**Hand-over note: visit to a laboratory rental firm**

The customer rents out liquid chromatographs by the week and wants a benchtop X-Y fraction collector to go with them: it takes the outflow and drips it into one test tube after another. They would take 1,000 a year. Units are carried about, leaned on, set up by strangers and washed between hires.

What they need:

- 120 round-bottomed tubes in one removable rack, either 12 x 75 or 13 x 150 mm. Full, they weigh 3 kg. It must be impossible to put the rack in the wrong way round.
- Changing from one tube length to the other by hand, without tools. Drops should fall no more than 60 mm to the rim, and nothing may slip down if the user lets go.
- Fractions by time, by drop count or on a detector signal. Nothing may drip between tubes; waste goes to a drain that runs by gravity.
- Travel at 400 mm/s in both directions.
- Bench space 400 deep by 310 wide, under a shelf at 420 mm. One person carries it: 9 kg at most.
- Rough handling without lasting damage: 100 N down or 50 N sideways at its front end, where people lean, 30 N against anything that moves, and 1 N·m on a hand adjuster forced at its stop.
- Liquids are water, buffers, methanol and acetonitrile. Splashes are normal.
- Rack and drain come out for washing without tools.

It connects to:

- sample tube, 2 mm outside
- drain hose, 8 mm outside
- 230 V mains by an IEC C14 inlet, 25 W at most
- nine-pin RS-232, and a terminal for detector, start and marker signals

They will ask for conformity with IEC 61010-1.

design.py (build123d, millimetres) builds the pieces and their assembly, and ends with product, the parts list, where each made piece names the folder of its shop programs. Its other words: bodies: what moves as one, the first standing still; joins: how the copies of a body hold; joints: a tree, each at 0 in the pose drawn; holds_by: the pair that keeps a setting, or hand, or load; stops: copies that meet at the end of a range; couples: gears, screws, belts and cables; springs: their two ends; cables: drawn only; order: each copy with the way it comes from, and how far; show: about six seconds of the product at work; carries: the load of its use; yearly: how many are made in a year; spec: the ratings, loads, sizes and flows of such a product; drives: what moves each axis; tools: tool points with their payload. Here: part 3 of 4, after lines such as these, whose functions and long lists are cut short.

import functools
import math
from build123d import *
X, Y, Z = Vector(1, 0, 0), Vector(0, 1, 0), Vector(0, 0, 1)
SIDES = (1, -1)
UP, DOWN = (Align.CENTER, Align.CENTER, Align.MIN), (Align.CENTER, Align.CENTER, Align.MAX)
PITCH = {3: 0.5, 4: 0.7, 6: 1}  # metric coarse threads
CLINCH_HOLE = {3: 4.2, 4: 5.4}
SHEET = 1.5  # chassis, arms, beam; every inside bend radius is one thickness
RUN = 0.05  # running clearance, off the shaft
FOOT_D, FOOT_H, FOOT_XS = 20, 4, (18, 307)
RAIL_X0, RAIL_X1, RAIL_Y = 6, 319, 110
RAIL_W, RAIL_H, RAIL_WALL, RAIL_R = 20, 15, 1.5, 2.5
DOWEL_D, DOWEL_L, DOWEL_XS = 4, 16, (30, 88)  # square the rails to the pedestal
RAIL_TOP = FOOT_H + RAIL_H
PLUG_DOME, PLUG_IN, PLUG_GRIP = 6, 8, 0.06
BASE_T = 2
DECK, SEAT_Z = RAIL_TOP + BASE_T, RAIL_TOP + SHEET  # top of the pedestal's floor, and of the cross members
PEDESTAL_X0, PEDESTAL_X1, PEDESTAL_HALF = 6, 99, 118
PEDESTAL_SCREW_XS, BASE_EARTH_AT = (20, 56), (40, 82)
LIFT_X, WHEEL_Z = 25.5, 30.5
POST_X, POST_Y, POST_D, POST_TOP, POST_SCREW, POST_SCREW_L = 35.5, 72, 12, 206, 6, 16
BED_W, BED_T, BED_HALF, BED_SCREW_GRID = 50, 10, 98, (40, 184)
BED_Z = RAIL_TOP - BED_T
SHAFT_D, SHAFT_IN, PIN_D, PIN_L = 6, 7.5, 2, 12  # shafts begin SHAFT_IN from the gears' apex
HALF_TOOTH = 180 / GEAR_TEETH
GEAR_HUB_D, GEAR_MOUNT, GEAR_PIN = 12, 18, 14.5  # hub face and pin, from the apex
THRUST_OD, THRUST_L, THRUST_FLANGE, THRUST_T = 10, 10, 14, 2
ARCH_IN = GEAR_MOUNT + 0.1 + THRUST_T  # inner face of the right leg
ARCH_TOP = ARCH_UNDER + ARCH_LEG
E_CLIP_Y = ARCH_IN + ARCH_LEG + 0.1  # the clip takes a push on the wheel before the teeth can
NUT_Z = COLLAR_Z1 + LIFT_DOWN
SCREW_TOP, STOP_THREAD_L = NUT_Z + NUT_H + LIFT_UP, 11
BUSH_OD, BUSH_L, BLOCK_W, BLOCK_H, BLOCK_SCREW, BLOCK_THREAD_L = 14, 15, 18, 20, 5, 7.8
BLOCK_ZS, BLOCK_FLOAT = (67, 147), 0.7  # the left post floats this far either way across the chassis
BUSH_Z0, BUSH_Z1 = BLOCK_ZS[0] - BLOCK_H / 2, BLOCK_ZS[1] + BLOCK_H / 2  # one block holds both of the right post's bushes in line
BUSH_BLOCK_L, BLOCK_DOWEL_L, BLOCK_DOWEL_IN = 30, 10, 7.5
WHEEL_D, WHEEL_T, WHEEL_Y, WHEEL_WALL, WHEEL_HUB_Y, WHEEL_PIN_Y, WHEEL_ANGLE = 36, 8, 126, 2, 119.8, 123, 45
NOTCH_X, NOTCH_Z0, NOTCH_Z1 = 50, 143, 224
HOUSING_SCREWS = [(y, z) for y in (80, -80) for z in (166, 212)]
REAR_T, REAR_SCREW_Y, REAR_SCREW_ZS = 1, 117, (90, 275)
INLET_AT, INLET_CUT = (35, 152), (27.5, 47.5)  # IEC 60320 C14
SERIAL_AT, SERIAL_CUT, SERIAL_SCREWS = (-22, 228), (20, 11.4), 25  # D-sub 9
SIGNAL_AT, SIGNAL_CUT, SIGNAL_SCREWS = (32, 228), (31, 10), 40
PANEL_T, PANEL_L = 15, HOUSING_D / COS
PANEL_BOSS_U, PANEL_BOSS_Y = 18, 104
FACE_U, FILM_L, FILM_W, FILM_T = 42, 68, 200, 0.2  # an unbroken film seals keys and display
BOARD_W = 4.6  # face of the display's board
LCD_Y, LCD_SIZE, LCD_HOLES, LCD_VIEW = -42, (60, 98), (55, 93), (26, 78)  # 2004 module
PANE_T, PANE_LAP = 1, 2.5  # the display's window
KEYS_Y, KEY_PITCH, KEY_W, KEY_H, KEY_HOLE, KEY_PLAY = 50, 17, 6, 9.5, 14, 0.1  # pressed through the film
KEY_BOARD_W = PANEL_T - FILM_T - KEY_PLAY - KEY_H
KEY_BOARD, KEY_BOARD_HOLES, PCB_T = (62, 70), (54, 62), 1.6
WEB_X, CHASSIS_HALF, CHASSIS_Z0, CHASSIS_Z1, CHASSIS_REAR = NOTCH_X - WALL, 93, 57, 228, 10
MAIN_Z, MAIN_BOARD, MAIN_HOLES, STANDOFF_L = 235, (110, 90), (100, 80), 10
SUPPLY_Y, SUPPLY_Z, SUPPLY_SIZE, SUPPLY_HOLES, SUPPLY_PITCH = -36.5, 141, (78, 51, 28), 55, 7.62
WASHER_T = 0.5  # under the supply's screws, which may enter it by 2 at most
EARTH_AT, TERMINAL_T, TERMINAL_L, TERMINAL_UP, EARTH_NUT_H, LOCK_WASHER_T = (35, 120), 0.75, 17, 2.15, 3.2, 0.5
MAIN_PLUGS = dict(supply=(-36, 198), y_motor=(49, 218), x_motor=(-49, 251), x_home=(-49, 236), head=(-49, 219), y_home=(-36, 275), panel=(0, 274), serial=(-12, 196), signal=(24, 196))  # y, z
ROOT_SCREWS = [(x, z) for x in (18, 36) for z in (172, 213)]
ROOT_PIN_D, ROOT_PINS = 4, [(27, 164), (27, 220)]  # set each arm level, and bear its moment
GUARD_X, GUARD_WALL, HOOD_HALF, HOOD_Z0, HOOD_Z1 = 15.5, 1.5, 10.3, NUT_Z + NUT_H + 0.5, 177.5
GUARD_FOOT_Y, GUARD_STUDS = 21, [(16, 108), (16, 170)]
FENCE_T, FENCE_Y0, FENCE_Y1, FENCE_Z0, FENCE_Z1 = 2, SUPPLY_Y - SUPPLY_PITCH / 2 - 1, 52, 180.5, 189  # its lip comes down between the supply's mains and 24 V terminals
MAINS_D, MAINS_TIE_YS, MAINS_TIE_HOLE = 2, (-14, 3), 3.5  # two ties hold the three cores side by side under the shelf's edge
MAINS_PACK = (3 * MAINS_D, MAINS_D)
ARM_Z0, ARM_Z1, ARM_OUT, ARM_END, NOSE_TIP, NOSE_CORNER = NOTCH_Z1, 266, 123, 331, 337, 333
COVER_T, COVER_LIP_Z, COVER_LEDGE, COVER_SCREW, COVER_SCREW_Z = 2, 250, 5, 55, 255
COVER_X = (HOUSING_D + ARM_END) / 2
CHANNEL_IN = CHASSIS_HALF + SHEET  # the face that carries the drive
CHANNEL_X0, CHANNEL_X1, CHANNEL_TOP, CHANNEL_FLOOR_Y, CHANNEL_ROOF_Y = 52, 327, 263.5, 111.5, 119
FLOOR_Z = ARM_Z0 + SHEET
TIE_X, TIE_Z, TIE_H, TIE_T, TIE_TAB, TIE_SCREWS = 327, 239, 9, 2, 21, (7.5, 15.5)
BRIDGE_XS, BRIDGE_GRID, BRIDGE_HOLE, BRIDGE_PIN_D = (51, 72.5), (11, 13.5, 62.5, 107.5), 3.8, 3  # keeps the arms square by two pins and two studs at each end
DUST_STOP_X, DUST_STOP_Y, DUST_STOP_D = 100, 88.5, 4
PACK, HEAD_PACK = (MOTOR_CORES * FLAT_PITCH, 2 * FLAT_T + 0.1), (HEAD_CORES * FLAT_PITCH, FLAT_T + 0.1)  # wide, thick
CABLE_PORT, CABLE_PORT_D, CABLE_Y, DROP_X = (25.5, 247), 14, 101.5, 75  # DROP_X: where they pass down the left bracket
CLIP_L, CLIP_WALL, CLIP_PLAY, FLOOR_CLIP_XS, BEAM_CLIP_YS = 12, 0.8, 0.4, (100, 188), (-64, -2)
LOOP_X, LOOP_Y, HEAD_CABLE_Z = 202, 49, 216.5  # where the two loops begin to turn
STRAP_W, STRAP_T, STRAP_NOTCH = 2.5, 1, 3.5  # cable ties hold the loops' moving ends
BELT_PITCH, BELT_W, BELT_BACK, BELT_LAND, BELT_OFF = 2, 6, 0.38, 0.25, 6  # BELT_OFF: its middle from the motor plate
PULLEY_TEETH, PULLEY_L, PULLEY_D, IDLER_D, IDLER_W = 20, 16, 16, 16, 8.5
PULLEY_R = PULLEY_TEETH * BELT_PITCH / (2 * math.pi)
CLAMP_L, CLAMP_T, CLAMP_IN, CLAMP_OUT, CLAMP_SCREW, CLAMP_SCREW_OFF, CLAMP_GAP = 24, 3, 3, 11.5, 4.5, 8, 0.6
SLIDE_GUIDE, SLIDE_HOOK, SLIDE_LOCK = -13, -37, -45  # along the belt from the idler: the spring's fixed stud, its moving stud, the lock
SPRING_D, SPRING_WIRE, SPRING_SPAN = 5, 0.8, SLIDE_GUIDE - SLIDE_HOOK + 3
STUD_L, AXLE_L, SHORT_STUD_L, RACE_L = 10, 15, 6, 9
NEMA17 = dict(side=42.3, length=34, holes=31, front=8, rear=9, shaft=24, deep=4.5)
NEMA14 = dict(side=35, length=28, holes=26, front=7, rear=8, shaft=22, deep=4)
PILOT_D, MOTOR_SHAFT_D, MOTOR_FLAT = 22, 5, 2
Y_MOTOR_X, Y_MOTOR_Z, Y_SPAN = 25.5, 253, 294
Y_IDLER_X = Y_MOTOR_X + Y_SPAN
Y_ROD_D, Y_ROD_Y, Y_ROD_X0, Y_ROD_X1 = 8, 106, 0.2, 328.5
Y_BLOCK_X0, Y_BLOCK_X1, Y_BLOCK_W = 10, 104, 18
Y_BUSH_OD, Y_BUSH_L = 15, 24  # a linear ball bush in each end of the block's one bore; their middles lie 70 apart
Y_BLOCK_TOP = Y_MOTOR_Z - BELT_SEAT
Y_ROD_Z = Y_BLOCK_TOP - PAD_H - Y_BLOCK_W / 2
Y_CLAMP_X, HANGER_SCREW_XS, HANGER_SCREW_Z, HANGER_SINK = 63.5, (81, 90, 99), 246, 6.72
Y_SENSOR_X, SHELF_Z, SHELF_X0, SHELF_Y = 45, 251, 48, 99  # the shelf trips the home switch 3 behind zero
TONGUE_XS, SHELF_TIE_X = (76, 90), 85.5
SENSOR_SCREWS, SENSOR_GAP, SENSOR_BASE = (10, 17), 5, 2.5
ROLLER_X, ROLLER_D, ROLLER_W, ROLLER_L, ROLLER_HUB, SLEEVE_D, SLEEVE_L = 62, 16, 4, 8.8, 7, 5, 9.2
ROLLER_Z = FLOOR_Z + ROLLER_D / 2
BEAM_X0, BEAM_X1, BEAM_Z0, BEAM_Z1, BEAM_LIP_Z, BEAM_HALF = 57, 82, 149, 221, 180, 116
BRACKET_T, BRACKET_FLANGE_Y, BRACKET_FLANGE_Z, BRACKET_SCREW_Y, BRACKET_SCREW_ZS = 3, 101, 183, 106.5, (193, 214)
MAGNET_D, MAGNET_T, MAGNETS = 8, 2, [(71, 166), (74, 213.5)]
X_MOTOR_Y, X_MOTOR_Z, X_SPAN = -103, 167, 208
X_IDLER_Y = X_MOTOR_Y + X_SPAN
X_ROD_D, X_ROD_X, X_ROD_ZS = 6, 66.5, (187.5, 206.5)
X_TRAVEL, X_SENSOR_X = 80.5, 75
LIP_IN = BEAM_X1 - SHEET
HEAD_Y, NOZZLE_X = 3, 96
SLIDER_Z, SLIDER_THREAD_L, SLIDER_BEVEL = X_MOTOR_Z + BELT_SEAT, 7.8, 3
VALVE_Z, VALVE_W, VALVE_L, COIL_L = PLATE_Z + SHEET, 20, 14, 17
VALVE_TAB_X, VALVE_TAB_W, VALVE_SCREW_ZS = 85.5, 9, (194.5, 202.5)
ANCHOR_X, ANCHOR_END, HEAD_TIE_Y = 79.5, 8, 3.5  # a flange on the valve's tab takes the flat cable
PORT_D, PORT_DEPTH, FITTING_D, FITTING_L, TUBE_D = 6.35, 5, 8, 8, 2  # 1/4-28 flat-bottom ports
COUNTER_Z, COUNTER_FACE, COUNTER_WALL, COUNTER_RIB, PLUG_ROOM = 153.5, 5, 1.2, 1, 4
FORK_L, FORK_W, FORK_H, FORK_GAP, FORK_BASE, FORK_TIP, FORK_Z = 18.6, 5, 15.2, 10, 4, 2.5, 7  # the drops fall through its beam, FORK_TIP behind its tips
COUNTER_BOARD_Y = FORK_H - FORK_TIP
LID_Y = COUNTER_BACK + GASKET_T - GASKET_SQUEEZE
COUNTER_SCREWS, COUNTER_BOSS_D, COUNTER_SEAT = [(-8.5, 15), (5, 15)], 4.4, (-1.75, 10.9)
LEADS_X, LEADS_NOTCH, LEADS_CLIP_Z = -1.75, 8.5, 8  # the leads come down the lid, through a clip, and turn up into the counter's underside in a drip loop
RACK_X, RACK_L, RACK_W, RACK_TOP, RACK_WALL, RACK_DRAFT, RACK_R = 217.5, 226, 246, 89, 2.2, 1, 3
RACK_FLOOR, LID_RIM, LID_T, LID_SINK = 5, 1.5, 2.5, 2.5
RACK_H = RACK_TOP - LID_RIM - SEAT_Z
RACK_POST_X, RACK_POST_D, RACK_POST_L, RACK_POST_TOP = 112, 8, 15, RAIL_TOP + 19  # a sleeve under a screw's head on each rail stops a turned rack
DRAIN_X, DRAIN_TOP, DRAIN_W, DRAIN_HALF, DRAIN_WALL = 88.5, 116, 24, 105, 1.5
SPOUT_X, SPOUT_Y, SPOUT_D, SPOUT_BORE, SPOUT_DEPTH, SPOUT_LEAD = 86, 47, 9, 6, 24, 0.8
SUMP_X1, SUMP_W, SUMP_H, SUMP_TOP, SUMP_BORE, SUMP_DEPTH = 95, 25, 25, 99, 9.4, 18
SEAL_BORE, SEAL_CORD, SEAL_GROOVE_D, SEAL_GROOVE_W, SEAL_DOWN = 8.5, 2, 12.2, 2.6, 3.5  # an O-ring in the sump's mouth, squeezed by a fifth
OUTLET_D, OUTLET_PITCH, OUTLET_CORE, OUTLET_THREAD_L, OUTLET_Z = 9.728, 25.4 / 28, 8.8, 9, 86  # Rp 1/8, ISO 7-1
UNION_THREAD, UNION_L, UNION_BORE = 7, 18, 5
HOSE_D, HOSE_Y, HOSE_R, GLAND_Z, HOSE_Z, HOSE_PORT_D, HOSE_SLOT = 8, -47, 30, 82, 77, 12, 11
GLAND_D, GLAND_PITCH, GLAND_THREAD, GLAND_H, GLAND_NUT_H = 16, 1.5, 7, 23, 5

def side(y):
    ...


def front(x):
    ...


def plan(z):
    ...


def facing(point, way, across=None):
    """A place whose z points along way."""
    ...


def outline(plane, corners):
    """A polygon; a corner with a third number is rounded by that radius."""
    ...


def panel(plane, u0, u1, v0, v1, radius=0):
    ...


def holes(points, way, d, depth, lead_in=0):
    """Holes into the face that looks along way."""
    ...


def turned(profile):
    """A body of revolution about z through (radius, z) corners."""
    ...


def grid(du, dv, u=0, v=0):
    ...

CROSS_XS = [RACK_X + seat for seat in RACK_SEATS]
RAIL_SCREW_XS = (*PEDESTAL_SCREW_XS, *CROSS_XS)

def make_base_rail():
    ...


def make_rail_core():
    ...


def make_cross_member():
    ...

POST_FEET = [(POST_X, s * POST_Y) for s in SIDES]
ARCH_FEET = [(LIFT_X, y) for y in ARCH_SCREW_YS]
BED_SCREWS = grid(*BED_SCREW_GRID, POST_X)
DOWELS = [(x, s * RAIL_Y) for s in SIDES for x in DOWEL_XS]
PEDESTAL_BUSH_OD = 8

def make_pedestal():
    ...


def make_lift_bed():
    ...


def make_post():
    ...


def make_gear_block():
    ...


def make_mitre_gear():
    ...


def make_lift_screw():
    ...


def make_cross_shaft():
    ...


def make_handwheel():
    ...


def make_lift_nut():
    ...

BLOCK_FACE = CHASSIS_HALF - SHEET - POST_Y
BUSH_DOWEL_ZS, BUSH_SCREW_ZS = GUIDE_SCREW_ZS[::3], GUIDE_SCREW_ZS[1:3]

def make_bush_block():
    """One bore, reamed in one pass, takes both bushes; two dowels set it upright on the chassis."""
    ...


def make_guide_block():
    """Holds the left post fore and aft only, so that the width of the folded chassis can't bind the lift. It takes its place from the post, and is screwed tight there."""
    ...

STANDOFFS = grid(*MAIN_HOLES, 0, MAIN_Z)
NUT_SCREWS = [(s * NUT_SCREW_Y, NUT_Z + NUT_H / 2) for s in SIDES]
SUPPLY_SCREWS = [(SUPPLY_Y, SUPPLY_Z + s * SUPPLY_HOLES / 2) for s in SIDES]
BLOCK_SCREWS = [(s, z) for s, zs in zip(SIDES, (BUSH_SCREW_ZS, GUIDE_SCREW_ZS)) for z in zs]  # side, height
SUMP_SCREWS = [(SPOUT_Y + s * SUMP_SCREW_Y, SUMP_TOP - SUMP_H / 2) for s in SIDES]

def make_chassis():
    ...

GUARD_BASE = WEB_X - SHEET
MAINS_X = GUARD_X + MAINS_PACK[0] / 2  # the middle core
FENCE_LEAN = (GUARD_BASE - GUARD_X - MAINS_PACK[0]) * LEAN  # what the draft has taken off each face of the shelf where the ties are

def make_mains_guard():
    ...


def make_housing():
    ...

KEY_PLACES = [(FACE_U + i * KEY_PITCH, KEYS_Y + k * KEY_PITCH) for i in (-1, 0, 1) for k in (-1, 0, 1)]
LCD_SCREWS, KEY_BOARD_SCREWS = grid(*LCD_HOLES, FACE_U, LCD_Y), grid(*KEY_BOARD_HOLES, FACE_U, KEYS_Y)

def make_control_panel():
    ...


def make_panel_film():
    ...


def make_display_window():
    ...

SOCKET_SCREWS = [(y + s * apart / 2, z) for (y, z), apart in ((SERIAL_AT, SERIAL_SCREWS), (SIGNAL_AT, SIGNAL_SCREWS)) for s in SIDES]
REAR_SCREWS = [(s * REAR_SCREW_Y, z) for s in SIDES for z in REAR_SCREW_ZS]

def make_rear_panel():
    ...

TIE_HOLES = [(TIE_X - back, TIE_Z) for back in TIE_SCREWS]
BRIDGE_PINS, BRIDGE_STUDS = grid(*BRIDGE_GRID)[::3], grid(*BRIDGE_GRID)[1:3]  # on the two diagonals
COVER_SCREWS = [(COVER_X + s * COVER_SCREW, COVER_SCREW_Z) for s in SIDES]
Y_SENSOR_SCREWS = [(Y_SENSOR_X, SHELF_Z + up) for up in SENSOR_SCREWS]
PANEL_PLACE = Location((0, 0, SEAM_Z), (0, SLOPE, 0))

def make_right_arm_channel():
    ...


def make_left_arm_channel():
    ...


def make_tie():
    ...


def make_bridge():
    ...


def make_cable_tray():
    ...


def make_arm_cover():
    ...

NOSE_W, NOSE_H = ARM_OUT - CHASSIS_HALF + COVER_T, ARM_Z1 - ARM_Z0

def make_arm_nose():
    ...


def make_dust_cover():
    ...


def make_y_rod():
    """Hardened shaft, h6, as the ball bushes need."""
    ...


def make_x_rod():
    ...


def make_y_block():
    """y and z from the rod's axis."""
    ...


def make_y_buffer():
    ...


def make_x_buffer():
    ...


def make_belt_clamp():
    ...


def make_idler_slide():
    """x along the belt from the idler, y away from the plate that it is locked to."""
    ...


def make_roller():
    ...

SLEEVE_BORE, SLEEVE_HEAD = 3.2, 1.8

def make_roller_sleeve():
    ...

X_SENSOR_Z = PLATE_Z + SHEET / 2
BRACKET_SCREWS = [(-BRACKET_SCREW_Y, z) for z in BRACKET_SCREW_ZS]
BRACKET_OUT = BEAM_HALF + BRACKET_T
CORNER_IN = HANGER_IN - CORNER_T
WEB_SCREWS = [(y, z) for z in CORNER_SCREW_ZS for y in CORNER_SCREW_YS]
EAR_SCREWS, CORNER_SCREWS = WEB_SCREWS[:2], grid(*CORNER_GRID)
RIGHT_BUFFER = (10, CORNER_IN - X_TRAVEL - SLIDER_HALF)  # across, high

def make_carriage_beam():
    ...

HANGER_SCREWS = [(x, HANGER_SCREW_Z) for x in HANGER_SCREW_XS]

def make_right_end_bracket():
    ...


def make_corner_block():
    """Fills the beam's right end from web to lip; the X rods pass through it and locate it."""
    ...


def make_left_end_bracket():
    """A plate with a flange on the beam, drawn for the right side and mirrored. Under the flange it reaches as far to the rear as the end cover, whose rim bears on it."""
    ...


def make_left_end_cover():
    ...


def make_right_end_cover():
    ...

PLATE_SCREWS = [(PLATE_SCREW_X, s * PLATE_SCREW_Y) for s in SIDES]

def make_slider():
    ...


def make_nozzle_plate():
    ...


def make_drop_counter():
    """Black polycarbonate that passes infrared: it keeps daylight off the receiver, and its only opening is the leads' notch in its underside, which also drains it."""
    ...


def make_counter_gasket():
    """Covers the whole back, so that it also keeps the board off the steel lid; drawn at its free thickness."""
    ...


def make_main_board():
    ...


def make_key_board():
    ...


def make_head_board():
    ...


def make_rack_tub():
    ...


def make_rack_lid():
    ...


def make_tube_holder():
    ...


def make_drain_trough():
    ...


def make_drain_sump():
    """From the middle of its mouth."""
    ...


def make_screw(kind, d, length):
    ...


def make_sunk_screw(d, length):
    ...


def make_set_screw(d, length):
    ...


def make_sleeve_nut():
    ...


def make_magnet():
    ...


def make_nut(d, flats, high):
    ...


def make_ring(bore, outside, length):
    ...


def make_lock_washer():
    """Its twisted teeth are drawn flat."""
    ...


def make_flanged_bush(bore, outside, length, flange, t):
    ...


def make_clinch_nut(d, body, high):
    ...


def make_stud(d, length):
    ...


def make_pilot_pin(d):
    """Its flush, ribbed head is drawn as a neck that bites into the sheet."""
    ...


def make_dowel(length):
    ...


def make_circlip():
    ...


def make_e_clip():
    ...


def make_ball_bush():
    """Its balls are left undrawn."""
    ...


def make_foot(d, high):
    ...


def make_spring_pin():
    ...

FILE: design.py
def make_union():
    """The thread points to -z. Body, nipple and union nut as one, done up on the hose."""
    with BuildPart() as union:
        add(turned([(0, -UNION_THREAD), (OUTLET_D / 2 - 0.5, -UNION_THREAD), (OUTLET_D / 2, 0.5 - UNION_THREAD), (OUTLET_D / 2, 0), (6, 0), (6, UNION_L, 1), (0, UNION_L)]))
        for start, high in ((0, 4), (6, 9)):
            with BuildSketch(plan(start)):
                RegularPolygon(13 / 2, 6, major_radius=False)
            extrude(amount=high)
        holes([(0, 0, UNION_L)], Z, HOSE_D, UNION_L / 2)
        Hole(UNION_BORE / 2)
    return union.part


def make_o_ring(bore, cord):
    with BuildPart() as ring:
        Torus((bore + cord) / 2, cord / 2)
    return ring.part


def make_gland():
    """Body, seal and dome nut as one, done up on the hose."""
    with BuildPart() as gland:
        add(turned([(0, -GLAND_THREAD), (GLAND_D / 2, -GLAND_THREAD), (GLAND_D / 2, 6.5), (9.1, 6.5), (9.1, GLAND_H, 3), (0, GLAND_H)]))
        for start, high in ((0, 5.5), (6.5, 8)):
            with BuildSketch(plan(start)):
                RegularPolygon(19 / 2, 6, major_radius=False)
            extrude(amount=high)
        holes([(0, 0, GLAND_H)], Z, HOSE_D, GLAND_H)
        holes([(0, 0, -GLAND_THREAD)], -Z, 10.8, GLAND_THREAD + 5.5)
    return gland.part


def make_grommet(hole, t):
    r = hole / 2
    return turned([(r - 2, 2, 0.4), (r + 2, 2, 0.8), (r + 2, 0, 0.8), (r, 0), (r, -t), (r + 2, -t, 0.8), (r + 2, -t - 2, 0.8), (r - 2, -t - 2, 0.4)])


def make_rail_plug():
    wide, high = RAIL_W - 2 * RAIL_WALL, RAIL_H - 2 * RAIL_WALL
    with BuildPart() as plug:
        with BuildSketch():
            RectangleRounded(RAIL_W, RAIL_H, RAIL_R + 1.5)
        extrude(amount=PLUG_DOME)
        fillet(plug.edges().group_by(Axis.Z)[-1], RAIL_R + 1)
        with BuildSketch():
            RectangleRounded(wide - 1.6, high - 1.6, 1)
        extrude(amount=-PLUG_IN)
        with BuildSketch(*[plan(-PLUG_IN * k / 3) for k in (1, 2, 3)]):  # ribs, 0.5 proud of the bore as sold; drawn as they lie folded in it
            RectangleRounded(wide + PLUG_GRIP, high + PLUG_GRIP, RAIL_R - RAIL_WALL)
        extrude(amount=1.5)
        extrude(panel(plan(0), 2.3 - wide / 2, wide / 2 - 2.3, 2.3 - high / 2, high / 2 - 2.3, 1), -PLUG_IN, mode=Mode.SUBTRACT)
    return plug.part


def motor_section(z, motor):
    with BuildSketch(plan(z)) as section:
        Rectangle(motor["side"], motor["side"])
        chamfer(section.vertices(), 4)
    return section.sketch


def make_motor_caps(motor):
    with BuildPart() as caps:
        extrude(motor_section(0, motor), -motor["front"])
        Cylinder(PILOT_D / 2, 2, align=UP)
        extrude(motor_section(-motor["length"], motor), motor["rear"])
        holes([(0, 0, 2)], Z, MOTOR_SHAFT_D + 0.2, motor["front"] + 1)
        holes([(*p, 0) for p in grid(motor["holes"], motor["holes"])], Z, 3, motor["deep"])
    return caps.part


def make_motor_stator(motor):
    with BuildPart() as stator:
        extrude(motor_section(-motor["front"], motor), motor["front"] + motor["rear"] - motor["length"])
    return stator.part


def make_motor_shaft(motor):
    with BuildPart() as shaft:
        with Locations((0, 0, motor["shaft"])):
            Cylinder(MOTOR_SHAFT_D / 2, motor["shaft"] + motor["front"] - 1.2, align=DOWN)
        extrude(panel(plan(motor["shaft"]), MOTOR_FLAT, MOTOR_SHAFT_D, -MOTOR_SHAFT_D, MOTOR_SHAFT_D), -15, mode=Mode.SUBTRACT)
    return shaft.part


def toothed_wheel(face, flange, d):
    """Twenty GT2 teeth between two flanges, about z = 0."""
    r = PULLEY_R - BELT_LAND
    with BuildPart() as wheel:
        with BuildSketch():
            Circle(r)
            with PolarLocations(r, PULLEY_TEETH, start_angle=180 / PULLEY_TEETH):
                Polygon((0.3, 0.85), (-0.78, 0.42), (-0.78, -0.42), (0.3, -0.85), align=None, mode=Mode.SUBTRACT)
        extrude(amount=face / 2, both=True)
        with Locations(*[(0, 0, s * (face + flange) / 2) for s in SIDES]):
            Cylinder(d / 2, flange)
    return wheel.part


PULLEY_SCREW_Z = 8


def make_pulley():
    with BuildPart() as pulley:
        add(toothed_wheel(7, 1, PULLEY_D))
        with Locations((0, 0, 4.5)):
            Cylinder(PULLEY_D / 2, PULLEY_L - 9, align=UP)
        Hole(MOTOR_SHAFT_D / 2)
        holes([(PULLEY_D / 2, 0, PULLEY_SCREW_Z)], X, 3, PULLEY_D / 2)
    return pulley.part


def make_idler_wheel():
    with BuildPart() as wheel:
        add(toothed_wheel(IDLER_W - 2, 1, IDLER_D))
        Hole(2.55)
        holes([(0, 0, IDLER_W / 2)], Z, 8, 0.5)
    return wheel.part


def make_belt(span):
    """A belt round two pulleys span apart; it is cut from the roll, and its ends butt in the clamp."""
    def point(s, h):
        r, wrap = PULLEY_R + h, math.pi * PULLEY_R
        if s < span:
            return s, r
        if s < span + wrap:
            return span + r * math.sin((s - span) / PULLEY_R), r * math.cos((s - span) / PULLEY_R)
        if s < 2 * span + wrap:
            return 2 * span + wrap - s, -r
        return -r * math.sin((s - 2 * span - wrap) / PULLEY_R), -r * math.cos((s - 2 * span - wrap) / PULLEY_R)
    tooth, r = ((-0.66, 0), (-0.3, 0.7), (0.3, 0.7), (0.66, 0)), PULLEY_R + BELT_BACK
    inside = [point((k + 0.5) * BELT_PITCH + u, -BELT_LAND - depth) for k in range(2 * span // BELT_PITCH + PULLEY_TEETH) for u, depth in tooth]
    with BuildPart() as belt:
        with BuildSketch():
            with Locations((span / 2, 0)):
                SlotCenterToCenter(span, 2 * r)
            Polygon(*inside[::-1], align=None, mode=Mode.SUBTRACT)
        extrude(amount=BELT_W / 2, both=True)
    return belt.part


def make_tension_spring():
    """Along x from the inside of one loop to that of the other; the coils are drawn as a tube."""
    wire, mean = SPRING_WIRE / 2, (SPRING_D - SPRING_WIRE) / 2
    loop = mean - wire
    start = loop + mean - 0.1
    with BuildPart() as spring:
        with Locations(facing((start, 0, 0), X)):
            Cylinder(SPRING_D / 2, SPRING_SPAN - 2 * start, align=UP)
        holes([(start + SPRING_WIRE, 0, 0)], -X, SPRING_D - 2 * SPRING_WIRE, SPRING_SPAN - 2 * (start + SPRING_WIRE))
        with Locations((loop, 0, 0), (SPRING_SPAN - loop, 0, 0)):
            Torus(mean, wire)
    return spring.part


def make_home_switch():
    """A slotted optical switch; the slot lies across x."""
    with BuildPart() as switch:
        extrude(panel(plan(0), -6.7, SENSOR_SCREWS[1] + 3.5, -3, 3, 1), SENSOR_BASE, dir=Z)
        for s in SIDES:
            extrude(panel(plan(0), s * SENSOR_GAP / 2, s * 6.7, -3, 3, 1), 10.8, dir=Z)
        holes([(x, 0, SENSOR_BASE) for x in SENSOR_SCREWS], Z, 3.2, SENSOR_BASE)
    return switch.part


def make_drop_sensor():
    """A slotted optical switch; its beam runs along x."""
    with BuildPart() as fork:
        Box(FORK_L, FORK_W, FORK_H, align=UP)
        with Locations((0, 0, FORK_BASE)):
            Box(FORK_GAP, FORK_W, FORK_H, align=UP, mode=Mode.SUBTRACT)
    return fork.part


def make_valve_coil():
    with BuildPart() as coil:
        extrude(panel(front(-VALVE_L / 2), -VALVE_W / 2, VALVE_W / 2, 0, VALVE_W, 3), COIL_L, dir=-X)
        holes([(VALVE_TAB_X - NOZZLE_X, -VALVE_W / 2, z - VALVE_Z) for z in VALVE_SCREW_ZS], -Y, 3, 4.5)
    return coil.part


PORTS = [((0, 0, 0), -Z), ((0, 0, VALVE_W), Z), ((VALVE_L / 2, 0, VALVE_W / 2), X)]  # nozzle, waste, inlet


def make_valve_body():
    with BuildPart() as body:
        extrude(panel(front(0), -VALVE_W / 2, VALVE_W / 2, 0, VALVE_W, 3), VALVE_L / 2, both=True)
        for point, way in PORTS:
            holes([point], way, PORT_D, PORT_DEPTH)
            holes([point], way, 1, VALVE_W / 2 if way != X else VALVE_L / 2)
    return body.part


def make_fitting():
    with BuildPart() as fitting:
        with BuildSketch():
            RegularPolygon(FITTING_D / 2, 6)
        extrude(amount=FITTING_L)
        Cylinder(PORT_D / 2, PORT_DEPTH, align=DOWN)
        Hole(TUBE_D / 2)
    return fitting.part


def make_supply():
    long, wide, high = SUPPLY_SIZE
    with BuildPart() as supply:
        extrude(panel(plan(0), -long / 2, long / 2 - 14, -wide / 2, wide / 2), high, dir=Z)
        extrude(panel(plan(0), 0, long / 2, -wide / 2, wide / 2), high - 13, dir=Z)
        with Locations((long / 2 - 7, 0, 0)):
            with GridLocations(0, SUPPLY_PITCH, 1, 6):  # barriers of the five terminals
                Box(12, 1.5, high - 5, align=UP)
            with GridLocations(0, SUPPLY_PITCH, 1, 5):
                Cylinder(2.6, high - 10.5, align=UP)
        with Locations((-7, 0, high)), GridLocations(8, 8, 6, 4):
            Cylinder(2.5, 2, mode=Mode.SUBTRACT)
        holes([(s * SUPPLY_HOLES / 2, 0, 0) for s in SIDES], -Z, 3, 3.5)
    return supply.part


def make_inlet():
    wide, high = INLET_CUT
    with BuildPart() as inlet:
        extrude(panel(plan(0), -15.5, 15.5, -25.75, 25.75, 2), 3, dir=Z)
        extrude(panel(plan(0), 0.2 - wide / 2, wide / 2 - 0.2, 0.2 - high / 2, high / 2 - 0.2, 2.3), 24, dir=-Z)
        extrude(outline(plan(3), [(-12.3, -21.8), (12.3, -21.8), (12.3, -10.2), (7.3, -5.2), (-7.3, -5.2), (-12.3, -10.2)]), 16.5, dir=-Z, mode=Mode.SUBTRACT)
        with Locations((-7, -15.5, -14), (7, -15.5, -14), (0, -11.5, -14)):
            Box(2, 4, 15.5, align=UP)
        with Locations((0, -11.5, -24), (-4, 17.5, -24), (4, 17.5, -24)):  # tabs: earth, and live and neutral behind fuse and switch
            Box(0.8, 4.8, 8, align=DOWN)
        extrude(outline(side(14), [(-8.8, 3), (-8.8, 3.6), (0, 3.8), (8.8, 6.4), (8.8, 3)]), 6.3, both=True)  # rocker
        extrude(panel(plan(3), -12, 12, -3.7, 4.3), 0.6, dir=Z)  # fuse drawer
        for s in SIDES:  # snaps
            extrude(outline(side(0), [(s * (wide / 2 - 0.5), -REAR_T - 0.1), (s * (wide / 2 + 0.7), -REAR_T - 0.1), (s * (wide / 2 - 0.5), -REAR_T - 7)]), 4, both=True)
    return inlet.part


def panel_socket(cut, apart, face):
    """A flanged socket that stands on the rear panel's outside."""
    with BuildPart() as socket:
        extrude(panel(plan(0), -apart / 2 - 3, apart / 2 + 3, -6.3, 6.3, 1), 1, dir=Z)
        extrude(panel(plan(0), 0.9 - cut[0] / 2, cut[0] / 2 - 0.9, 0.6 - cut[1] / 2, cut[1] / 2 - 0.6, 2), 8, dir=-Z)
        extrude(outline(plan(0), face), 7, dir=Z)
        holes([(s * apart / 2, 0, 1) for s in SIDES], Z, 3.1, 1)
    return socket.part


def make_serial_socket():
    with BuildPart() as socket:
        add(panel_socket(SERIAL_CUT, SERIAL_SCREWS, [(-7, -4, 2), (7, -4, 2), (8.5, 4, 2), (-8.5, 4, 2)]))
        holes([(1.385 * k, -1.42 if k % 2 else 1.42, 7) for k in range(-4, 5)], Z, 1.1, 5)
    return socket.part


def make_signal_terminal():
    with BuildPart() as terminal:
        add(panel_socket(SIGNAL_CUT, SIGNAL_SCREWS, [(-15, -5), (15, -5), (15, 5), (-15, 5)]))
        holes([(3.5 * (k - 3.5), 0, 7) for k in range(8)], Z, 2.4, 5)
    return terminal.part


def make_ring_terminal():
    with BuildPart() as terminal:
        Cylinder(4, TERMINAL_T, align=UP)
        extrude(panel(plan(0), 0, 8, -1.4, 1.4), TERMINAL_T, dir=Z)
        with Locations(facing((TERMINAL_L, 0, TERMINAL_UP), X)):
            Cylinder(2.1, 10, align=DOWN)
        Hole(2.15)
    return terminal.part


def make_display_board():
    with BuildPart() as display:
        Box(*LCD_SIZE, PCB_T, align=DOWN)
        holes([(*p, 0) for p in grid(*LCD_HOLES)], Z, 3, PCB_T)
        with Locations((-27.5, -20, -PCB_T)):
            Box(2.5, 40.6, 8.5, align=DOWN)  # 16-pin header
    return display.part


def make_display_glass():
    with BuildPart() as glass:
        Box(39.5, 96.8, 7.4, align=UP)
        with Locations((0, 0, 7.4)), GridLocations(5.35, 3.55, 4, 1):
            Box(4.75, 70.4, 0.2, align=UP)
    return glass.part


def make_key():
    with BuildPart() as key:
        Box(KEY_W, KEY_W, 3.5, align=UP)
        Cylinder(1.75, KEY_H, align=UP)
        chamfer(key.edges().group_by(Axis.Z)[-1], 0.15)
    return key.part


def make_cable_clip(wide, thick):
    """Self-adhesive clamp for flat cables that run along x."""
    inner, t = (wide + CLIP_PLAY) / 2, CLIP_WALL
    with BuildPart() as clip:
        extrude(panel(plan(0), -CLIP_L / 2, CLIP_L / 2, -inner - t, inner + t, 1), t, dir=Z)
        extrude(panel(front(0), -inner - t, inner + t, 0, thick + 2 * t), CLIP_L / 3, both=True)
        extrude(panel(front(0), -inner, inner, t, t + thick), CLIP_L / 3, both=True, mode=Mode.SUBTRACT)
    return clip.part


def make_cable_tie(pack, t):
    """Drawn tight round a tongue, from z = 0 to t, and the cables under it, which run along x."""
    wide, thick = pack
    with BuildPart() as tie:
        extrude(panel(front(0), -wide / 2 - STRAP_T, wide / 2 + STRAP_T, -thick - STRAP_T, t + STRAP_T, STRAP_T), STRAP_W / 2, both=True)
        extrude(panel(front(0), -wide / 2, wide / 2, -thick, t), STRAP_W / 2, both=True, mode=Mode.SUBTRACT)
        with Locations((0, 0, t + STRAP_T)):
            Box(4.7, 5, 3.6, align=UP)
            Box(STRAP_W + 0.2, 2.6, 3.6, align=UP, mode=Mode.SUBTRACT)
    return tie.part


SLIDES = [Pos(Y_IDLER_X, CHANNEL_IN, Y_MOTOR_Z), Pos(LIP_IN, X_IDLER_Y, X_MOTOR_Z) * Rot(0, 0, 90)]
HOOKS = [place * facing((SLIDE_HOOK - 1.5, BELT_OFF, 0), Y, X) for place in SLIDES]
FIRST_EARTH = TERMINAL_T + LOCK_WASHER_T + EARTH_NUT_H
EARTH_STACK = [(0, 0), (FIRST_EARTH, -60), (FIRST_EARTH + TERMINAL_T, 135)]  # the inlet's earth lies under a nut of its own
EARTH, BASE_EARTH = facing((WEB_X - SHEET, *EARTH_AT), -X, Z), facing((PEDESTAL_X0 + BASE_T, *BASE_EARTH_AT), X, Y)
TERMINALS = [*[EARTH * Pos(0, 0, up) * Rot(0, 0, turn) for up, turn in EARTH_STACK], BASE_EARTH]
CLIPS = [*[facing((x, -CABLE_Y, FLOOR_Z), Z, X) for x in FLOOR_CLIP_XS], facing((DROP_X, -BEAM_HALF, ARM_Z0 + SHEET / 2), Y, Z),  # the third guards the cables from the floor's edge
         facing((NOZZLE_X + LEADS_X, HEAD_Y + LID_Y + SHEET, COUNTER_Z + LEADS_CLIP_Z), Y, Z)]
UNION = facing((SPOUT_X, SPOUT_Y - SUMP_W / 2, OUTLET_Z), -Y, X)
UNION_MOUTH = (UNION * Pos(0, 0, UNION_L)).position
MAINS_TIE_Z = FENCE_Z1 - FENCE_T + FENCE_LEAN


if __name__ == "__main__":
    button, cap_screw, tapping = (functools.partial(make_screw, kind) for kind in ("ISO7380", "ISO4762", "TAPPING"))
    apex = Vector(LIFT_X, 0, WHEEL_Z)
    upright = Pos(apex) * Rot(0, 0, HALF_TOOTH)
    across = facing(apex, Y, X) * Rot(0, 0, -WHEEL_ANGLE)
    y_motor, x_motor = facing((Y_MOTOR_X, CHASSIS_HALF, Y_MOTOR_Z), Y, Z), facing((BEAM_X1, X_MOTOR_Y, X_MOTOR_Z), -X, Z)
    pulleys = [motor * Pos(0, 0, SHEET + BELT_OFF) for motor in (y_motor, x_motor)]
    slides, hooks = SLIDES, HOOKS
    clamps = [Pos(Y_CLAMP_X, CHANNEL_IN + BELT_OFF, Y_BLOCK_TOP), facing((LIP_IN - BELT_OFF, HEAD_Y, SLIDER_Z), -Z, -Y)]
    switches = [facing((Y_SENSOR_X, -CHANNEL_IN, SHELF_Z), -Y, Z), facing((X_SENSOR_X, -BEAM_HALF, X_SENSOR_Z), Y, Z)]
    right_post, sump = Pos(POST_X, POST_Y, 0), Pos(SPOUT_X, SPOUT_Y, SUMP_TOP)
    head, valve, counter = Pos(0, HEAD_Y, 0), Pos(NOZZLE_X, HEAD_Y, VALVE_Z), Pos(NOZZLE_X, HEAD_Y, COUNTER_Z)
    main = facing((WEB_X - STANDOFF_L, 0, MAIN_Z), -X, -Y)
    roller = facing((ROLLER_X, -BEAM_HALF, ROLLER_Z), Y)
    rack, rack_post = Pos(RACK_X, 0, SEAT_Z), make_ring(4.3, RACK_POST_D, RACK_POST_L)

    rail, core, plug, foot, member, post = make_base_rail(), make_rail_core(), make_rail_plug(), make_foot(FOOT_D, FOOT_H), make_cross_member(), make_post()
    gear, pin, cover, nose, mains_tie = make_mitre_gear(), make_spring_pin(), make_arm_cover(), make_arm_nose(), make_cable_tie(MAINS_PACK, FENCE_T - 2 * FENCE_LEAN)
    thrust_bush, lift_bush = make_flanged_bush(SHAFT_D, THRUST_OD, THRUST_L, THRUST_FLANGE, THRUST_T), make_ring(POST_D, BUSH_OD, BUSH_L)
    y_bush, post_screw, plain_nut = make_ball_bush(), make_set_screw(POST_SCREW, POST_SCREW_L), make_nut(3, 5.5, 2.4)
    root_nut, standoff, stud, terminal = make_clinch_nut(4, 7.9, 2), make_ring(3, CLINCH_HOLE[3], STANDOFF_L), make_stud(3, STUD_L), make_ring_terminal()
    pulley, set_screw, slide, idler, race = make_pulley(), make_set_screw(3, 5), make_idler_slide(), make_idler_wheel(), make_ring(3, 5, RACE_L)
    spring, clamp, switch, x_rod, block_dowel = make_tension_spring(), make_belt_clamp(), make_home_switch(), make_x_rod(), make_dowel(BLOCK_DOWEL_L)
    axle, short_stud, cover_nut, sunk_screw = make_stud(3, AXLE_L), make_stud(3, SHORT_STUD_L), make_clinch_nut(3, 6.3, 1.5), make_sunk_screw(3, 10)
    earth_stud, earth_nut, washer, dust_stop = make_stud(4, 12), make_nut(4, 7, EARTH_NUT_H), make_ring(3.2, 7, WASHER_T), make_foot(DUST_STOP_D, COVER_T)
    fitting, key, clip, beam_clip, magnet, lock_washer = make_fitting(), make_key(), make_cable_clip(*PACK), make_cable_clip(*HEAD_PACK), make_magnet(), make_lock_washer()
    dowel, circlip, guide_block, root_pin, bridge_pin, lock_nut = make_dowel(DOWEL_L), make_circlip(), make_guide_block(), make_pilot_pin(ROOT_PIN_D), make_pilot_pin(BRIDGE_PIN_D), make_sleeve_nut()

    assembly = Compound(children=[
        *[Pos(0, s * RAIL_Y, FOOT_H + RAIL_H / 2) * rail for s in SIDES],  # Base rail
        *[Pos(0, s * RAIL_Y, RAIL_TOP - RAIL_WALL) * core for s in SIDES],  # Rail core
        *[Pos(*p, FOOT_H + RAIL_WALL) * dowel for p in DOWELS],  # Rail dowel
        *[facing((x, s * RAIL_Y, FOOT_H + RAIL_H / 2), way, Y) * plug for x, way in ((RAIL_X0, -X), (RAIL_X1, X)) for s in SIDES],  # Rail plug
        *[Pos(x, s * RAIL_Y, FOOT_H) * foot for x in FOOT_XS for s in SIDES],  # Foot
        *[Pos(x, 0, SEAT_Z) * member for x in CROSS_XS],  # Cross member
        make_pedestal(),  # Pedestal-1
        *[Pos(x, s * RAIL_Y, DECK if x in PEDESTAL_SCREW_XS else SEAT_Z) * cap_screw(4, 12) for x in RAIL_SCREW_XS for s in SIDES],  # Rail screw
        *[Pos(RACK_POST_X, s * RAIL_Y, RAIL_TOP) * rack_post for s in SIDES],  # Rack post
        *[Pos(RACK_POST_X, s * RAIL_Y, RAIL_TOP + RACK_POST_L) * cap_screw(4, 25) for s in SIDES],  # Rack post screw
        Pos(POST_X, 0, RAIL_TOP) * make_lift_bed(),  # Lift bed-1
        *[Pos(*p, DECK) * button(4, 10) for p in BED_SCREWS],  # Bed screw
        *[Pos(*p, BED_Z) * post for p in POST_FEET],  # Post
        *[Pos(*p, DECK) * circlip for p in POST_FEET],  # Post circlip
        *[facing((x + (POST_D - RUN) / 2 + POST_SCREW_L, y, BED_Z + BED_T / 2), X) * post_screw for x, y in POST_FEET],  # Post screw
        Pos(apex) * make_gear_block(),  # Gear block-1
        *[facing((*p, BED_Z), -Z) * cap_screw(4, 16) for p in ARCH_FEET],  # Gear block screw
        *[place * thrust_bush for place in (Pos(LIFT_X, 0, ARCH_TOP), facing(apex + Y * ARCH_IN, -Y))],  # Gear bush
        facing(apex + Y * PEDESTAL_HALF, Y) * make_flanged_bush(SHAFT_D, PEDESTAL_BUSH_OD, 4, 12, 1),  # Wheel bush-1
        upright * make_lift_screw(),  # Lift screw-1
        across * make_cross_shaft(),  # Cross shaft-1
        facing(apex + Y * E_CLIP_Y, Y, -Z) * make_e_clip(),  # Shaft clip-1
        *[place * gear for place in (upright, across)],  # Mitre gear
        across * Pos(0, 0, WHEEL_Y) * make_handwheel(),  # Handwheel-1
        *[place * facing((0, 0, z), X) * pin for place, z in ((upright, GEAR_PIN), (across, GEAR_PIN), (across, WHEEL_PIN_Y))],  # Spring pin
        Pos(LIFT_X, 0, SCREW_TOP) * make_ring(4.3, 15, 1),  # Stop washer-1
        Pos(LIFT_X, 0, SCREW_TOP + 1) * button(4, 10),  # Stop screw-1
        rack * make_rack_tub(),  # Rack tub-1
        rack * Pos(0, 0, RACK_FLOOR + RACK_WALL) * make_tube_holder(),  # Tube holder-1
        rack * Pos(0, 0, RACK_H) * make_rack_lid(),  # Rack lid-1

        make_chassis(),  # Chassis-1
        right_post * make_bush_block(),  # Bush block-1
        *[right_post * Pos(0, 0, z) * lift_bush for z in (BUSH_Z0, BUSH_Z1 - BUSH_L)],  # Lift bush
        *[right_post * facing((0, BLOCK_FACE - BLOCK_DOWEL_IN, z), Y) * block_dowel for z in BUSH_DOWEL_ZS],  # Block dowel
        *[Pos(POST_X, -POST_Y, z) * Rot(0, 0, 180) * guide_block for z in BLOCK_ZS],  # Guide block
        *[facing((POST_X, s * CHASSIS_HALF, z), Y * s) * button(4, 8) for s, z in BLOCK_SCREWS],  # Block screw
        Pos(LIFT_X, 0, NUT_Z) * make_lift_nut(),  # Lift nut-1
        *[facing((WEB_X, *p), X) * button(4, 8) for p in NUT_SCREWS],  # Nut screw
        *[facing((x, s * (CHASSIS_HALF - SHEET), z), -Y * s) * root_nut for s in SIDES for x, z in ROOT_SCREWS],  # Root nut
        *[facing((x, s * CHANNEL_IN, z), Y * s) * button(4, 6) for s in SIDES for x, z in ROOT_SCREWS],  # Root screw
        *[facing((x, s * (CHASSIS_HALF - SHEET), z), Y * s) * root_pin for s in SIDES for x, z in ROOT_PINS],  # Root pin
        *[facing((WEB_X, *p), -X) * standoff for p in STANDOFFS],  # Standoff
        main * make_main_board(),  # Main board-1
        *[main * Pos(*p, PCB_T) * button(3, 6) for p in grid(*MAIN_HOLES)],  # Main board screw
        facing((WEB_X - SHEET, SUPPLY_Y, SUPPLY_Z), -X, Z) * make_supply(),  # Power supply-1
        *[facing((WEB_X, *p), X) * washer for p in SUPPLY_SCREWS],  # Supply washer
        *[facing((WEB_X + WASHER_T, *p), X) * button(3, 4) for p in SUPPLY_SCREWS],  # Supply screw
        make_mains_guard(),  # Mains guard-1
        *[facing((WEB_X, *p), -X) * short_stud for p in GUARD_STUDS],  # Guard stud
        *[facing((GUARD_BASE - GUARD_WALL, *p), -X, Z) * plain_nut for p in GUARD_STUDS],  # Guard nut
        *[facing((MAINS_X, y, MAINS_TIE_Z), Z, Y) * mains_tie for y in MAINS_TIE_YS],  # Mains tie
        *[place * Pos(0, 0, -t) * earth_stud for place, t in ((EARTH, SHEET), (BASE_EARTH, BASE_T))],  # Earth stud
        *[place * terminal for place in TERMINALS],  # Earth terminal
        *[TERMINALS[k] * Pos(0, 0, TERMINAL_T) * lock_washer for k in (0, 2, 3)],  # Earth washer
        *[TERMINALS[k] * Pos(0, 0, TERMINAL_T + LOCK_WASHER_T) * earth_nut for k in (0, 2, 3)],  # Earth nut
        make_housing(),  # Housing-1
        *[facing((NOTCH_X, *p), X) * button(3, 6) for p in HOUSING_SCREWS],  # Housing screw
        *[facing((WEB_X - SHEET, *p), -X) * cover_nut for p in HOUSING_SCREWS],  # Housing nut
        Pos(DRAIN_X, 0, DRAIN_TOP) * make_drain_trough(),  # Drain trough-1
        sump * make_drain_sump(),  # Drain sump-1
        sump * Pos(0, 0, -SEAL_DOWN) * make_o_ring(SEAL_BORE, SEAL_CORD),  # Drain seal-1
        *[facing((WEB_X - SHEET, *p), -X) * tapping(2.9, 13) for p in SUMP_SCREWS],  # Sump screw
        UNION * make_union(),  # Hose union-1
        facing((WEB_X - SHEET, HOSE_Y, GLAND_Z), -X) * make_gland(),  # Hose gland-1
        facing((WEB_X, HOSE_Y, GLAND_Z), X) * make_nut(GLAND_D, 22, GLAND_NUT_H),  # Gland nut-1
        make_rear_panel(),  # Rear panel-1
        facing((0, HOSE_Y, HOSE_Z), -X) * make_grommet(HOSE_PORT_D, REAR_T),  # Hose grommet-1
        *[facing((0, *p), -X) * cap_screw(3, 5) for p in REAR_SCREWS],  # Rear screw
        *[facing((REAR_T + SHEET, *p), X) * cover_nut for p in REAR_SCREWS],  # Rear nut
        facing((0, *INLET_AT), -X, -Y) * make_inlet(),  # Mains inlet-1
        facing((0, *SERIAL_AT), -X, -Y) * make_serial_socket(),  # Serial socket-1
        facing((0, *SIGNAL_AT), -X, -Y) * make_signal_terminal(),  # Signal terminal-1
        *[facing((-1, *p), -X) * button(3, 6) for p in SOCKET_SCREWS],  # Socket screw
        *[facing((REAR_T, *p), X, Z) * plain_nut for p in SOCKET_SCREWS],  # Socket nut
        PANEL_PLACE * make_control_panel(),  # Control panel-1
        PANEL_PLACE * Pos(0, 0, PANEL_T - FILM_T) * make_panel_film(),  # Panel film-1
        PANEL_PLACE * Pos(0, 0, PANEL_T - FILM_T - PANE_T) * make_display_window(),  # Display window-1
        PANEL_PLACE * Pos(FACE_U, LCD_Y, BOARD_W) * make_display_board(),  # Display board-1
        PANEL_PLACE * Pos(FACE_U, LCD_Y, BOARD_W) * make_display_glass(),  # Display glass-1
        PANEL_PLACE * Pos(FACE_U, KEYS_Y, KEY_BOARD_W - PCB_T) * make_key_board(),  # Key board-1
        *[PANEL_PLACE * Pos(*p, KEY_BOARD_W) * key for p in KEY_PLACES],  # Key
        *[PANEL_PLACE * facing((*p, w - PCB_T), -Z) * tapping(2.2, 6.5) for w, points in ((BOARD_W, LCD_SCREWS), (KEY_BOARD_W, KEY_BOARD_SCREWS)) for p in points],  # Display screw
        *[PANEL_PLACE * facing((PANEL_BOSS_U, s * PANEL_BOSS_Y, -SHEET), -Z) * tapping(2.9, 9.5) for s in SIDES],  # Panel screw

        make_right_arm_channel(),  # Right arm channel-1
        make_left_arm_channel(),  # Left arm channel-1
        facing((CABLE_PORT[0], -CHASSIS_HALF, CABLE_PORT[1]), Y) * make_grommet(CABLE_PORT_D, SHEET),  # Cable grommet-1
        Pos(0, 0, CHANNEL_TOP) * make_bridge(),  # Bridge-1
        *[Pos(x, s * y, CHANNEL_TOP - SHEET) * short_stud for s in SIDES for x, y in BRIDGE_STUDS],  # Bridge stud
        *[Pos(x, s * y, CHANNEL_TOP - SHEET) * bridge_pin for s in SIDES for x, y in BRIDGE_PINS],  # Bridge pin
        *[Pos(x, s * y, CHANNEL_TOP + SHEET) * plain_nut for s in SIDES for x, y in BRIDGE_STUDS],  # Bridge nut
        Pos(TIE_X, 0, TIE_Z) * make_tie(),  # Tie-1
        *[facing((x, s * (CHASSIS_HALF - TIE_T), z), -Y * s) * button(3, 5) for s in SIDES for x, z in TIE_HOLES],  # Tie screw
        *[facing((x, s * CHANNEL_IN, z), Y * s) * cover_nut for s in SIDES for x, z in TIE_HOLES],  # Tie nut
        *[Pos(COVER_X, 0, 0) * Rot(0, 0, 90 - 90 * s) * cover for s in SIDES],  # Arm cover
        *[Pos(ARM_END, s * (ARM_OUT - NOSE_W / 2), ARM_Z0 + NOSE_H / 2) * nose for s in SIDES],  # Arm nose
        *[facing((x, s * (CHASSIS_HALF - COVER_T), z), -Y * s) * button(3, 5) for s in SIDES for x, z in COVER_SCREWS],  # Cover screw
        *[facing((x, s * CHANNEL_IN, z), Y * s) * cover_nut for s in SIDES for x, z in COVER_SCREWS],  # Cover nut
        make_dust_cover(),  # Dust cover-1
        *[facing((DUST_STOP_X, s * DUST_STOP_Y, ARM_Z1 - COVER_T), -Z) * dust_stop for s in SIDES],  # Cover stop
        y_motor * make_motor_caps(NEMA17),  # Y motor-1
        y_motor * make_motor_stator(NEMA17),  # Y stator-1
        y_motor * make_motor_shaft(NEMA17),  # Y motor shaft-1
        x_motor * make_motor_caps(NEMA14),  # X motor-1
        x_motor * make_motor_stator(NEMA14),  # X stator-1
        x_motor * make_motor_shaft(NEMA14),  # X motor shaft-1
        *[place * Pos(*p, SHEET) * button(3, 5) for place, motor in ((y_motor, NEMA17), (x_motor, NEMA14)) for p in grid(motor["holes"], motor["holes"])],  # Motor screw
        *[place * pulley for place in pulleys],  # Pulley
        *[place * facing((MOTOR_FLAT + 5, 0, PULLEY_SCREW_Z), X) * set_screw for place in pulleys],  # Set screw
        *[place * slide for place in slides],  # Idler slide
        *[place * facing((0, BELT_OFF, 0), Y, Z) * idler for place in slides],  # Idler
        *[place * facing((0, SHEET, 0), Y) * race for place in slides],  # Idler race
        *[place * facing((0, 0, 0), Y) * axle for place in slides],  # Idler stud
        *[place * facing((0, SHEET + RACE_L, 0), Y) * plain_nut for place in slides],  # Idler nut
        *[place * facing((SLIDE_LOCK, -SHEET, 0), Y) * short_stud for place in slides],  # Lock stud
        *[place * facing((SLIDE_LOCK, SHEET, 0), Y) * lock_nut for place in slides],  # Lock nut
        *[place * spring for place in hooks],  # Tension spring
        *[place * facing((SLIDE_GUIDE, -SHEET, 0), Y) * stud for place in slides],  # Spring stud
        *[place * facing((SLIDE_HOOK, 0, 0), Y) * stud for place in slides],  # Slide stud
        facing((Y_MOTOR_X, CHANNEL_IN + BELT_OFF, Y_MOTOR_Z), -Y, X) * make_belt(Y_SPAN),  # Y belt-1
        facing((LIP_IN - BELT_OFF, X_MOTOR_Y, X_MOTOR_Z), -X, Y) * make_belt(X_SPAN),  # X belt-1
        *[place * clamp for place in clamps],  # Belt clamp
        *[clamps[0] * Pos(s * CLAMP_SCREW, CLAMP_SCREW_OFF, CLAMP_T) * button(3, 8) for s in SIDES],  # Y clamp screw
        *[clamps[1] * Pos(s * CLAMP_SCREW, CLAMP_SCREW_OFF, CLAMP_T) * button(3, 10) for s in SIDES],  # X clamp screw
        *[place * switch for place in switches],  # Home switch
        *[switches[0] * Pos(x, 0, SENSOR_BASE) * button(3, 8) for x in SENSOR_SCREWS],  # Y switch screw
        *[facing((x, -CHASSIS_HALF, z), Y, X) * plain_nut for x, z in Y_SENSOR_SCREWS],  # Switch nut
        *[switches[1] * Pos(x, 0, SENSOR_BASE) * button(3, 6) for x in SENSOR_SCREWS],  # X switch screw
        facing((Y_ROD_X0, Y_ROD_Y, Y_ROD_Z), X) * make_y_rod(),  # Y rod-1
        facing((Y_ROD_X1 + SHEET, Y_ROD_Y, Y_ROD_Z), X) * button(4, 8),  # Y rod screw-1
        facing((Y_ROD_X1, Y_ROD_Y, Y_ROD_Z), -X) * make_y_buffer(),  # Y buffer-1
        facing((BEAM_X0, 96, 203), X) * make_foot(8, 2),  # Home buffer-1
        *[place * clip for place in CLIPS],  # Cable clip
        Pos(0, -CABLE_Y, FLOOR_Z) * make_cable_tray(),  # Cable tray-1

        Pos(0, Y_ROD_Y, Y_ROD_Z) * make_y_block(),  # Y block-1
        *[facing((x, Y_ROD_Y, Y_ROD_Z), X) * y_bush for x in (Y_BLOCK_X1 - Y_BUSH_L, Y_BLOCK_X0)],  # Y bush
        *[facing((x, BRACKET_OUT, z), Y) * sunk_screw for x, z in HANGER_SCREWS],  # Hanger screw
        make_carriage_beam(),  # Carriage beam-1
        make_right_end_bracket(),  # Right end bracket-1
        make_corner_block(),  # Corner block-1
        *[facing((x, BRACKET_OUT, z), Y) * sunk_screw for x, z in CORNER_SCREWS],  # Corner screw
        *[facing((x, *p), way) * button(3, 8) for x, way, points in ((BEAM_X0, -X, WEB_SCREWS), (BEAM_X1, X, EAR_SCREWS)) for p in points],  # Beam screw
        make_left_end_bracket(),  # Left end bracket-1
        *[facing((BEAM_X0, *p), -X) * button(3, 5) for p in BRACKET_SCREWS],  # Bracket screw
        make_right_end_cover(),  # Right end cover-1
        make_left_end_cover(),  # Left end cover-1
        *[facing((x, s * BRACKET_OUT, z), Y * s) * magnet for s in SIDES for x, z in MAGNETS],  # Magnet
        Pos(SHELF_TIE_X, -CABLE_Y, SHELF_Z - BRACKET_T / 2) * make_cable_tie(PACK, BRACKET_T),  # Shelf tie-1
        *[facing((BEAM_X0 + SHEET, y, HEAD_CABLE_Z), X, Y) * beam_clip for y in BEAM_CLIP_YS],  # Beam clip
        roller * Pos(0, 0, 0.2) * make_roller(),  # Roller-1
        roller * make_roller_sleeve(),  # Roller sleeve-1
        roller * Pos(0, 0, SLEEVE_L + SLEEVE_HEAD) * button(3, 14),  # Roller screw-1
        *[facing((X_ROD_X, -BEAM_HALF, z), Y) * x_rod for z in X_ROD_ZS],  # X rod
        *[facing((X_ROD_X, s * BRACKET_OUT, z), Y * s) * button(3, 8) for s in SIDES for z in X_ROD_ZS],  # X rod screw
        facing((X_ROD_X, -BEAM_HALF, X_ROD_ZS[1]), Y) * make_x_buffer(),  # X buffer-1
        facing((X_ROD_X, CORNER_IN, sum(X_ROD_ZS) / 2), Y) * make_foot(*RIGHT_BUFFER),  # Corner buffer-1

        head * make_slider(),  # Slider-1
        head * make_nozzle_plate(),  # Nozzle plate-1
        *[head * Pos(*p, VALVE_Z) * button(3, 8) for p in PLATE_SCREWS],  # Plate screw
        head * facing((ANCHOR_X, HEAD_TIE_Y, HEAD_CABLE_Z), -X, Y) * make_cable_tie(HEAD_PACK, SHEET),  # Head tie-1
        valve * make_valve_coil(),  # Valve coil-1
        valve * make_valve_body(),  # Valve body-1
        *[head * facing((VALVE_TAB_X, -VALVE_W / 2 - SHEET, z), -Y) * button(3, 5) for z in VALVE_SCREW_ZS],  # Valve screw
        *[valve * facing(point, way) * fitting for point, way in PORTS],  # Fitting
        valve * facing((0, 0, PORT_DEPTH), -Z) * make_ring(1, TUBE_D, PORT_DEPTH + FITTING_L + 4),  # Nozzle-1
        counter * make_drop_counter(),  # Drop counter-1
        counter * make_counter_gasket(),  # Counter gasket-1
        counter * facing((0, COUNTER_BOARD_Y + PCB_T, 0), -Y, X) * make_head_board(),  # Head board-1
        counter * facing((0, COUNTER_BOARD_Y, FORK_Z), -Y, X) * make_drop_sensor(),  # Drop sensor-1
        *[counter * facing((x, LID_Y + SHEET, z), Y) * tapping(2.2, 6.5) for x, z in COUNTER_SCREWS],  # Counter screw
    ])


def copies(name, *numbers):
    return [f"{name}-{n}" for n in numbers]


def every(name, count):
    return copies(name, *range(1, count + 1))


def made(folder, material, finish):
    return {"folder": folder, "material": material, "finish": finish}


def bought(name, material, finish, grams, **more):
    return {"bought": name, "material": material, "finish": finish, "grams": grams, **more}


def thread(d, pitch, start, way, length, male=False):
    return {"male": male, "d": d, "pitch": pitch, "from": list(start), "to": list(Vector(start) + way * length)}


def put(names, way=None, travel=20, **more):
    return {"put": [names] if isinstance(names, str) else names, **({"from": list(way), "travel": travel} if way else {}), **more}


def cable(d, finish, *points):
    return {"d": d, "finish": finish, "through": [[body, *[list(v) for v in rest]] for body, *rest in points]}


def motor_pieces(axis, motor, name, grams):
    tapped_holes = [thread(3, PITCH[3], (*p, 0), -Z, motor["deep"]) for p in grid(motor["holes"], motor["holes"])]
    return {f"{axis} motor": bought(name, "aluminium A380", "aluminium", grams[0], threads=tapped_holes),
            f"{axis} stator": bought(name, "electrical steel M400-50A", "black paint", grams[1]),
            f"{axis} motor shaft": bought(name, "stainless steel 303", "stainless steel", grams[2])}


def belt_piece(span):
    return bought(f"timing belt round-tooth 2 mm, 6 wide, open, {2 * span + PULLEY_TEETH * BELT_PITCH} long", "rubber CR", "black rubber", round(span / 55), flexible=True)


def idler_group(n, inward):
    return {"group": f"idler {n}", "steps": [put(f"Idler slide-{n}"), put([f"Idler stud-{n}", f"Slide stud-{n}"], -inward), put([f"Idler-{n}", f"Idler race-{n}"], inward), put(f"Idler nut-{n}", inward)]}


def rail_group(n):
    return {"group": f"rail {n}", "steps": [put(f"Base rail-{n}"), put(f"Rail plug-{n}", -X), put(f"Rail core-{n}", X, 310), put(copies("Rail dowel", 2 * n - 1, 2 * n), Z)]}


def main_plug(name, aside=0, way=X):
    y, z = MAIN_PLUGS[name]
    return "tower", (WEB_X - STANDOFF_L - PCB_T, y + aside, z), way


def earth_end(n, way=1):
    """Where a wire leaves ring terminal n; way = -1 for a wire that arrives."""
    place = TERMINALS[n - 1]
    return "base" if place is BASE_EARTH else "tower", (place * Pos(TERMINAL_L, 0, TERMINAL_UP)).position, Plane(place).x_dir * way


def supply_terminal(k, way=-Z):
    return "tower", (WEB_X - SHEET - SUPPLY_SIZE[2] + 11.5, SUPPLY_Y + SUPPLY_PITCH * k, SUPPLY_Z + SUPPLY_SIZE[0] / 2 - 4.4), way


def inlet_tab(y, z, way):
    """Where a wire leaves the flag terminal on one of the inlet's tabs, downward; way = -1 for a wire that arrives."""
    return "tower", (INLET_TABS - 4, INLET_AT[0] + y, INLET_AT[1] + z - 2.4), -Z * way


def to_supply(k):
    """One mains core's way through both ties, over the screw's hood, and down into the supply's terminal k: 0 earth, 1 neutral, 2 live."""
    x, z, (near, far) = MAINS_X + (k - 1) * MAINS_D, MAINS_TIE_Z - MAINS_D / 2, MAINS_TIE_YS
    return [("tower", (x, far + STRAP_W, z), -Y), ("tower", (x, min(near - STRAP_W / 2, supply_terminal(k)[1][1] + 8), z), -Y), supply_terminal(k)]
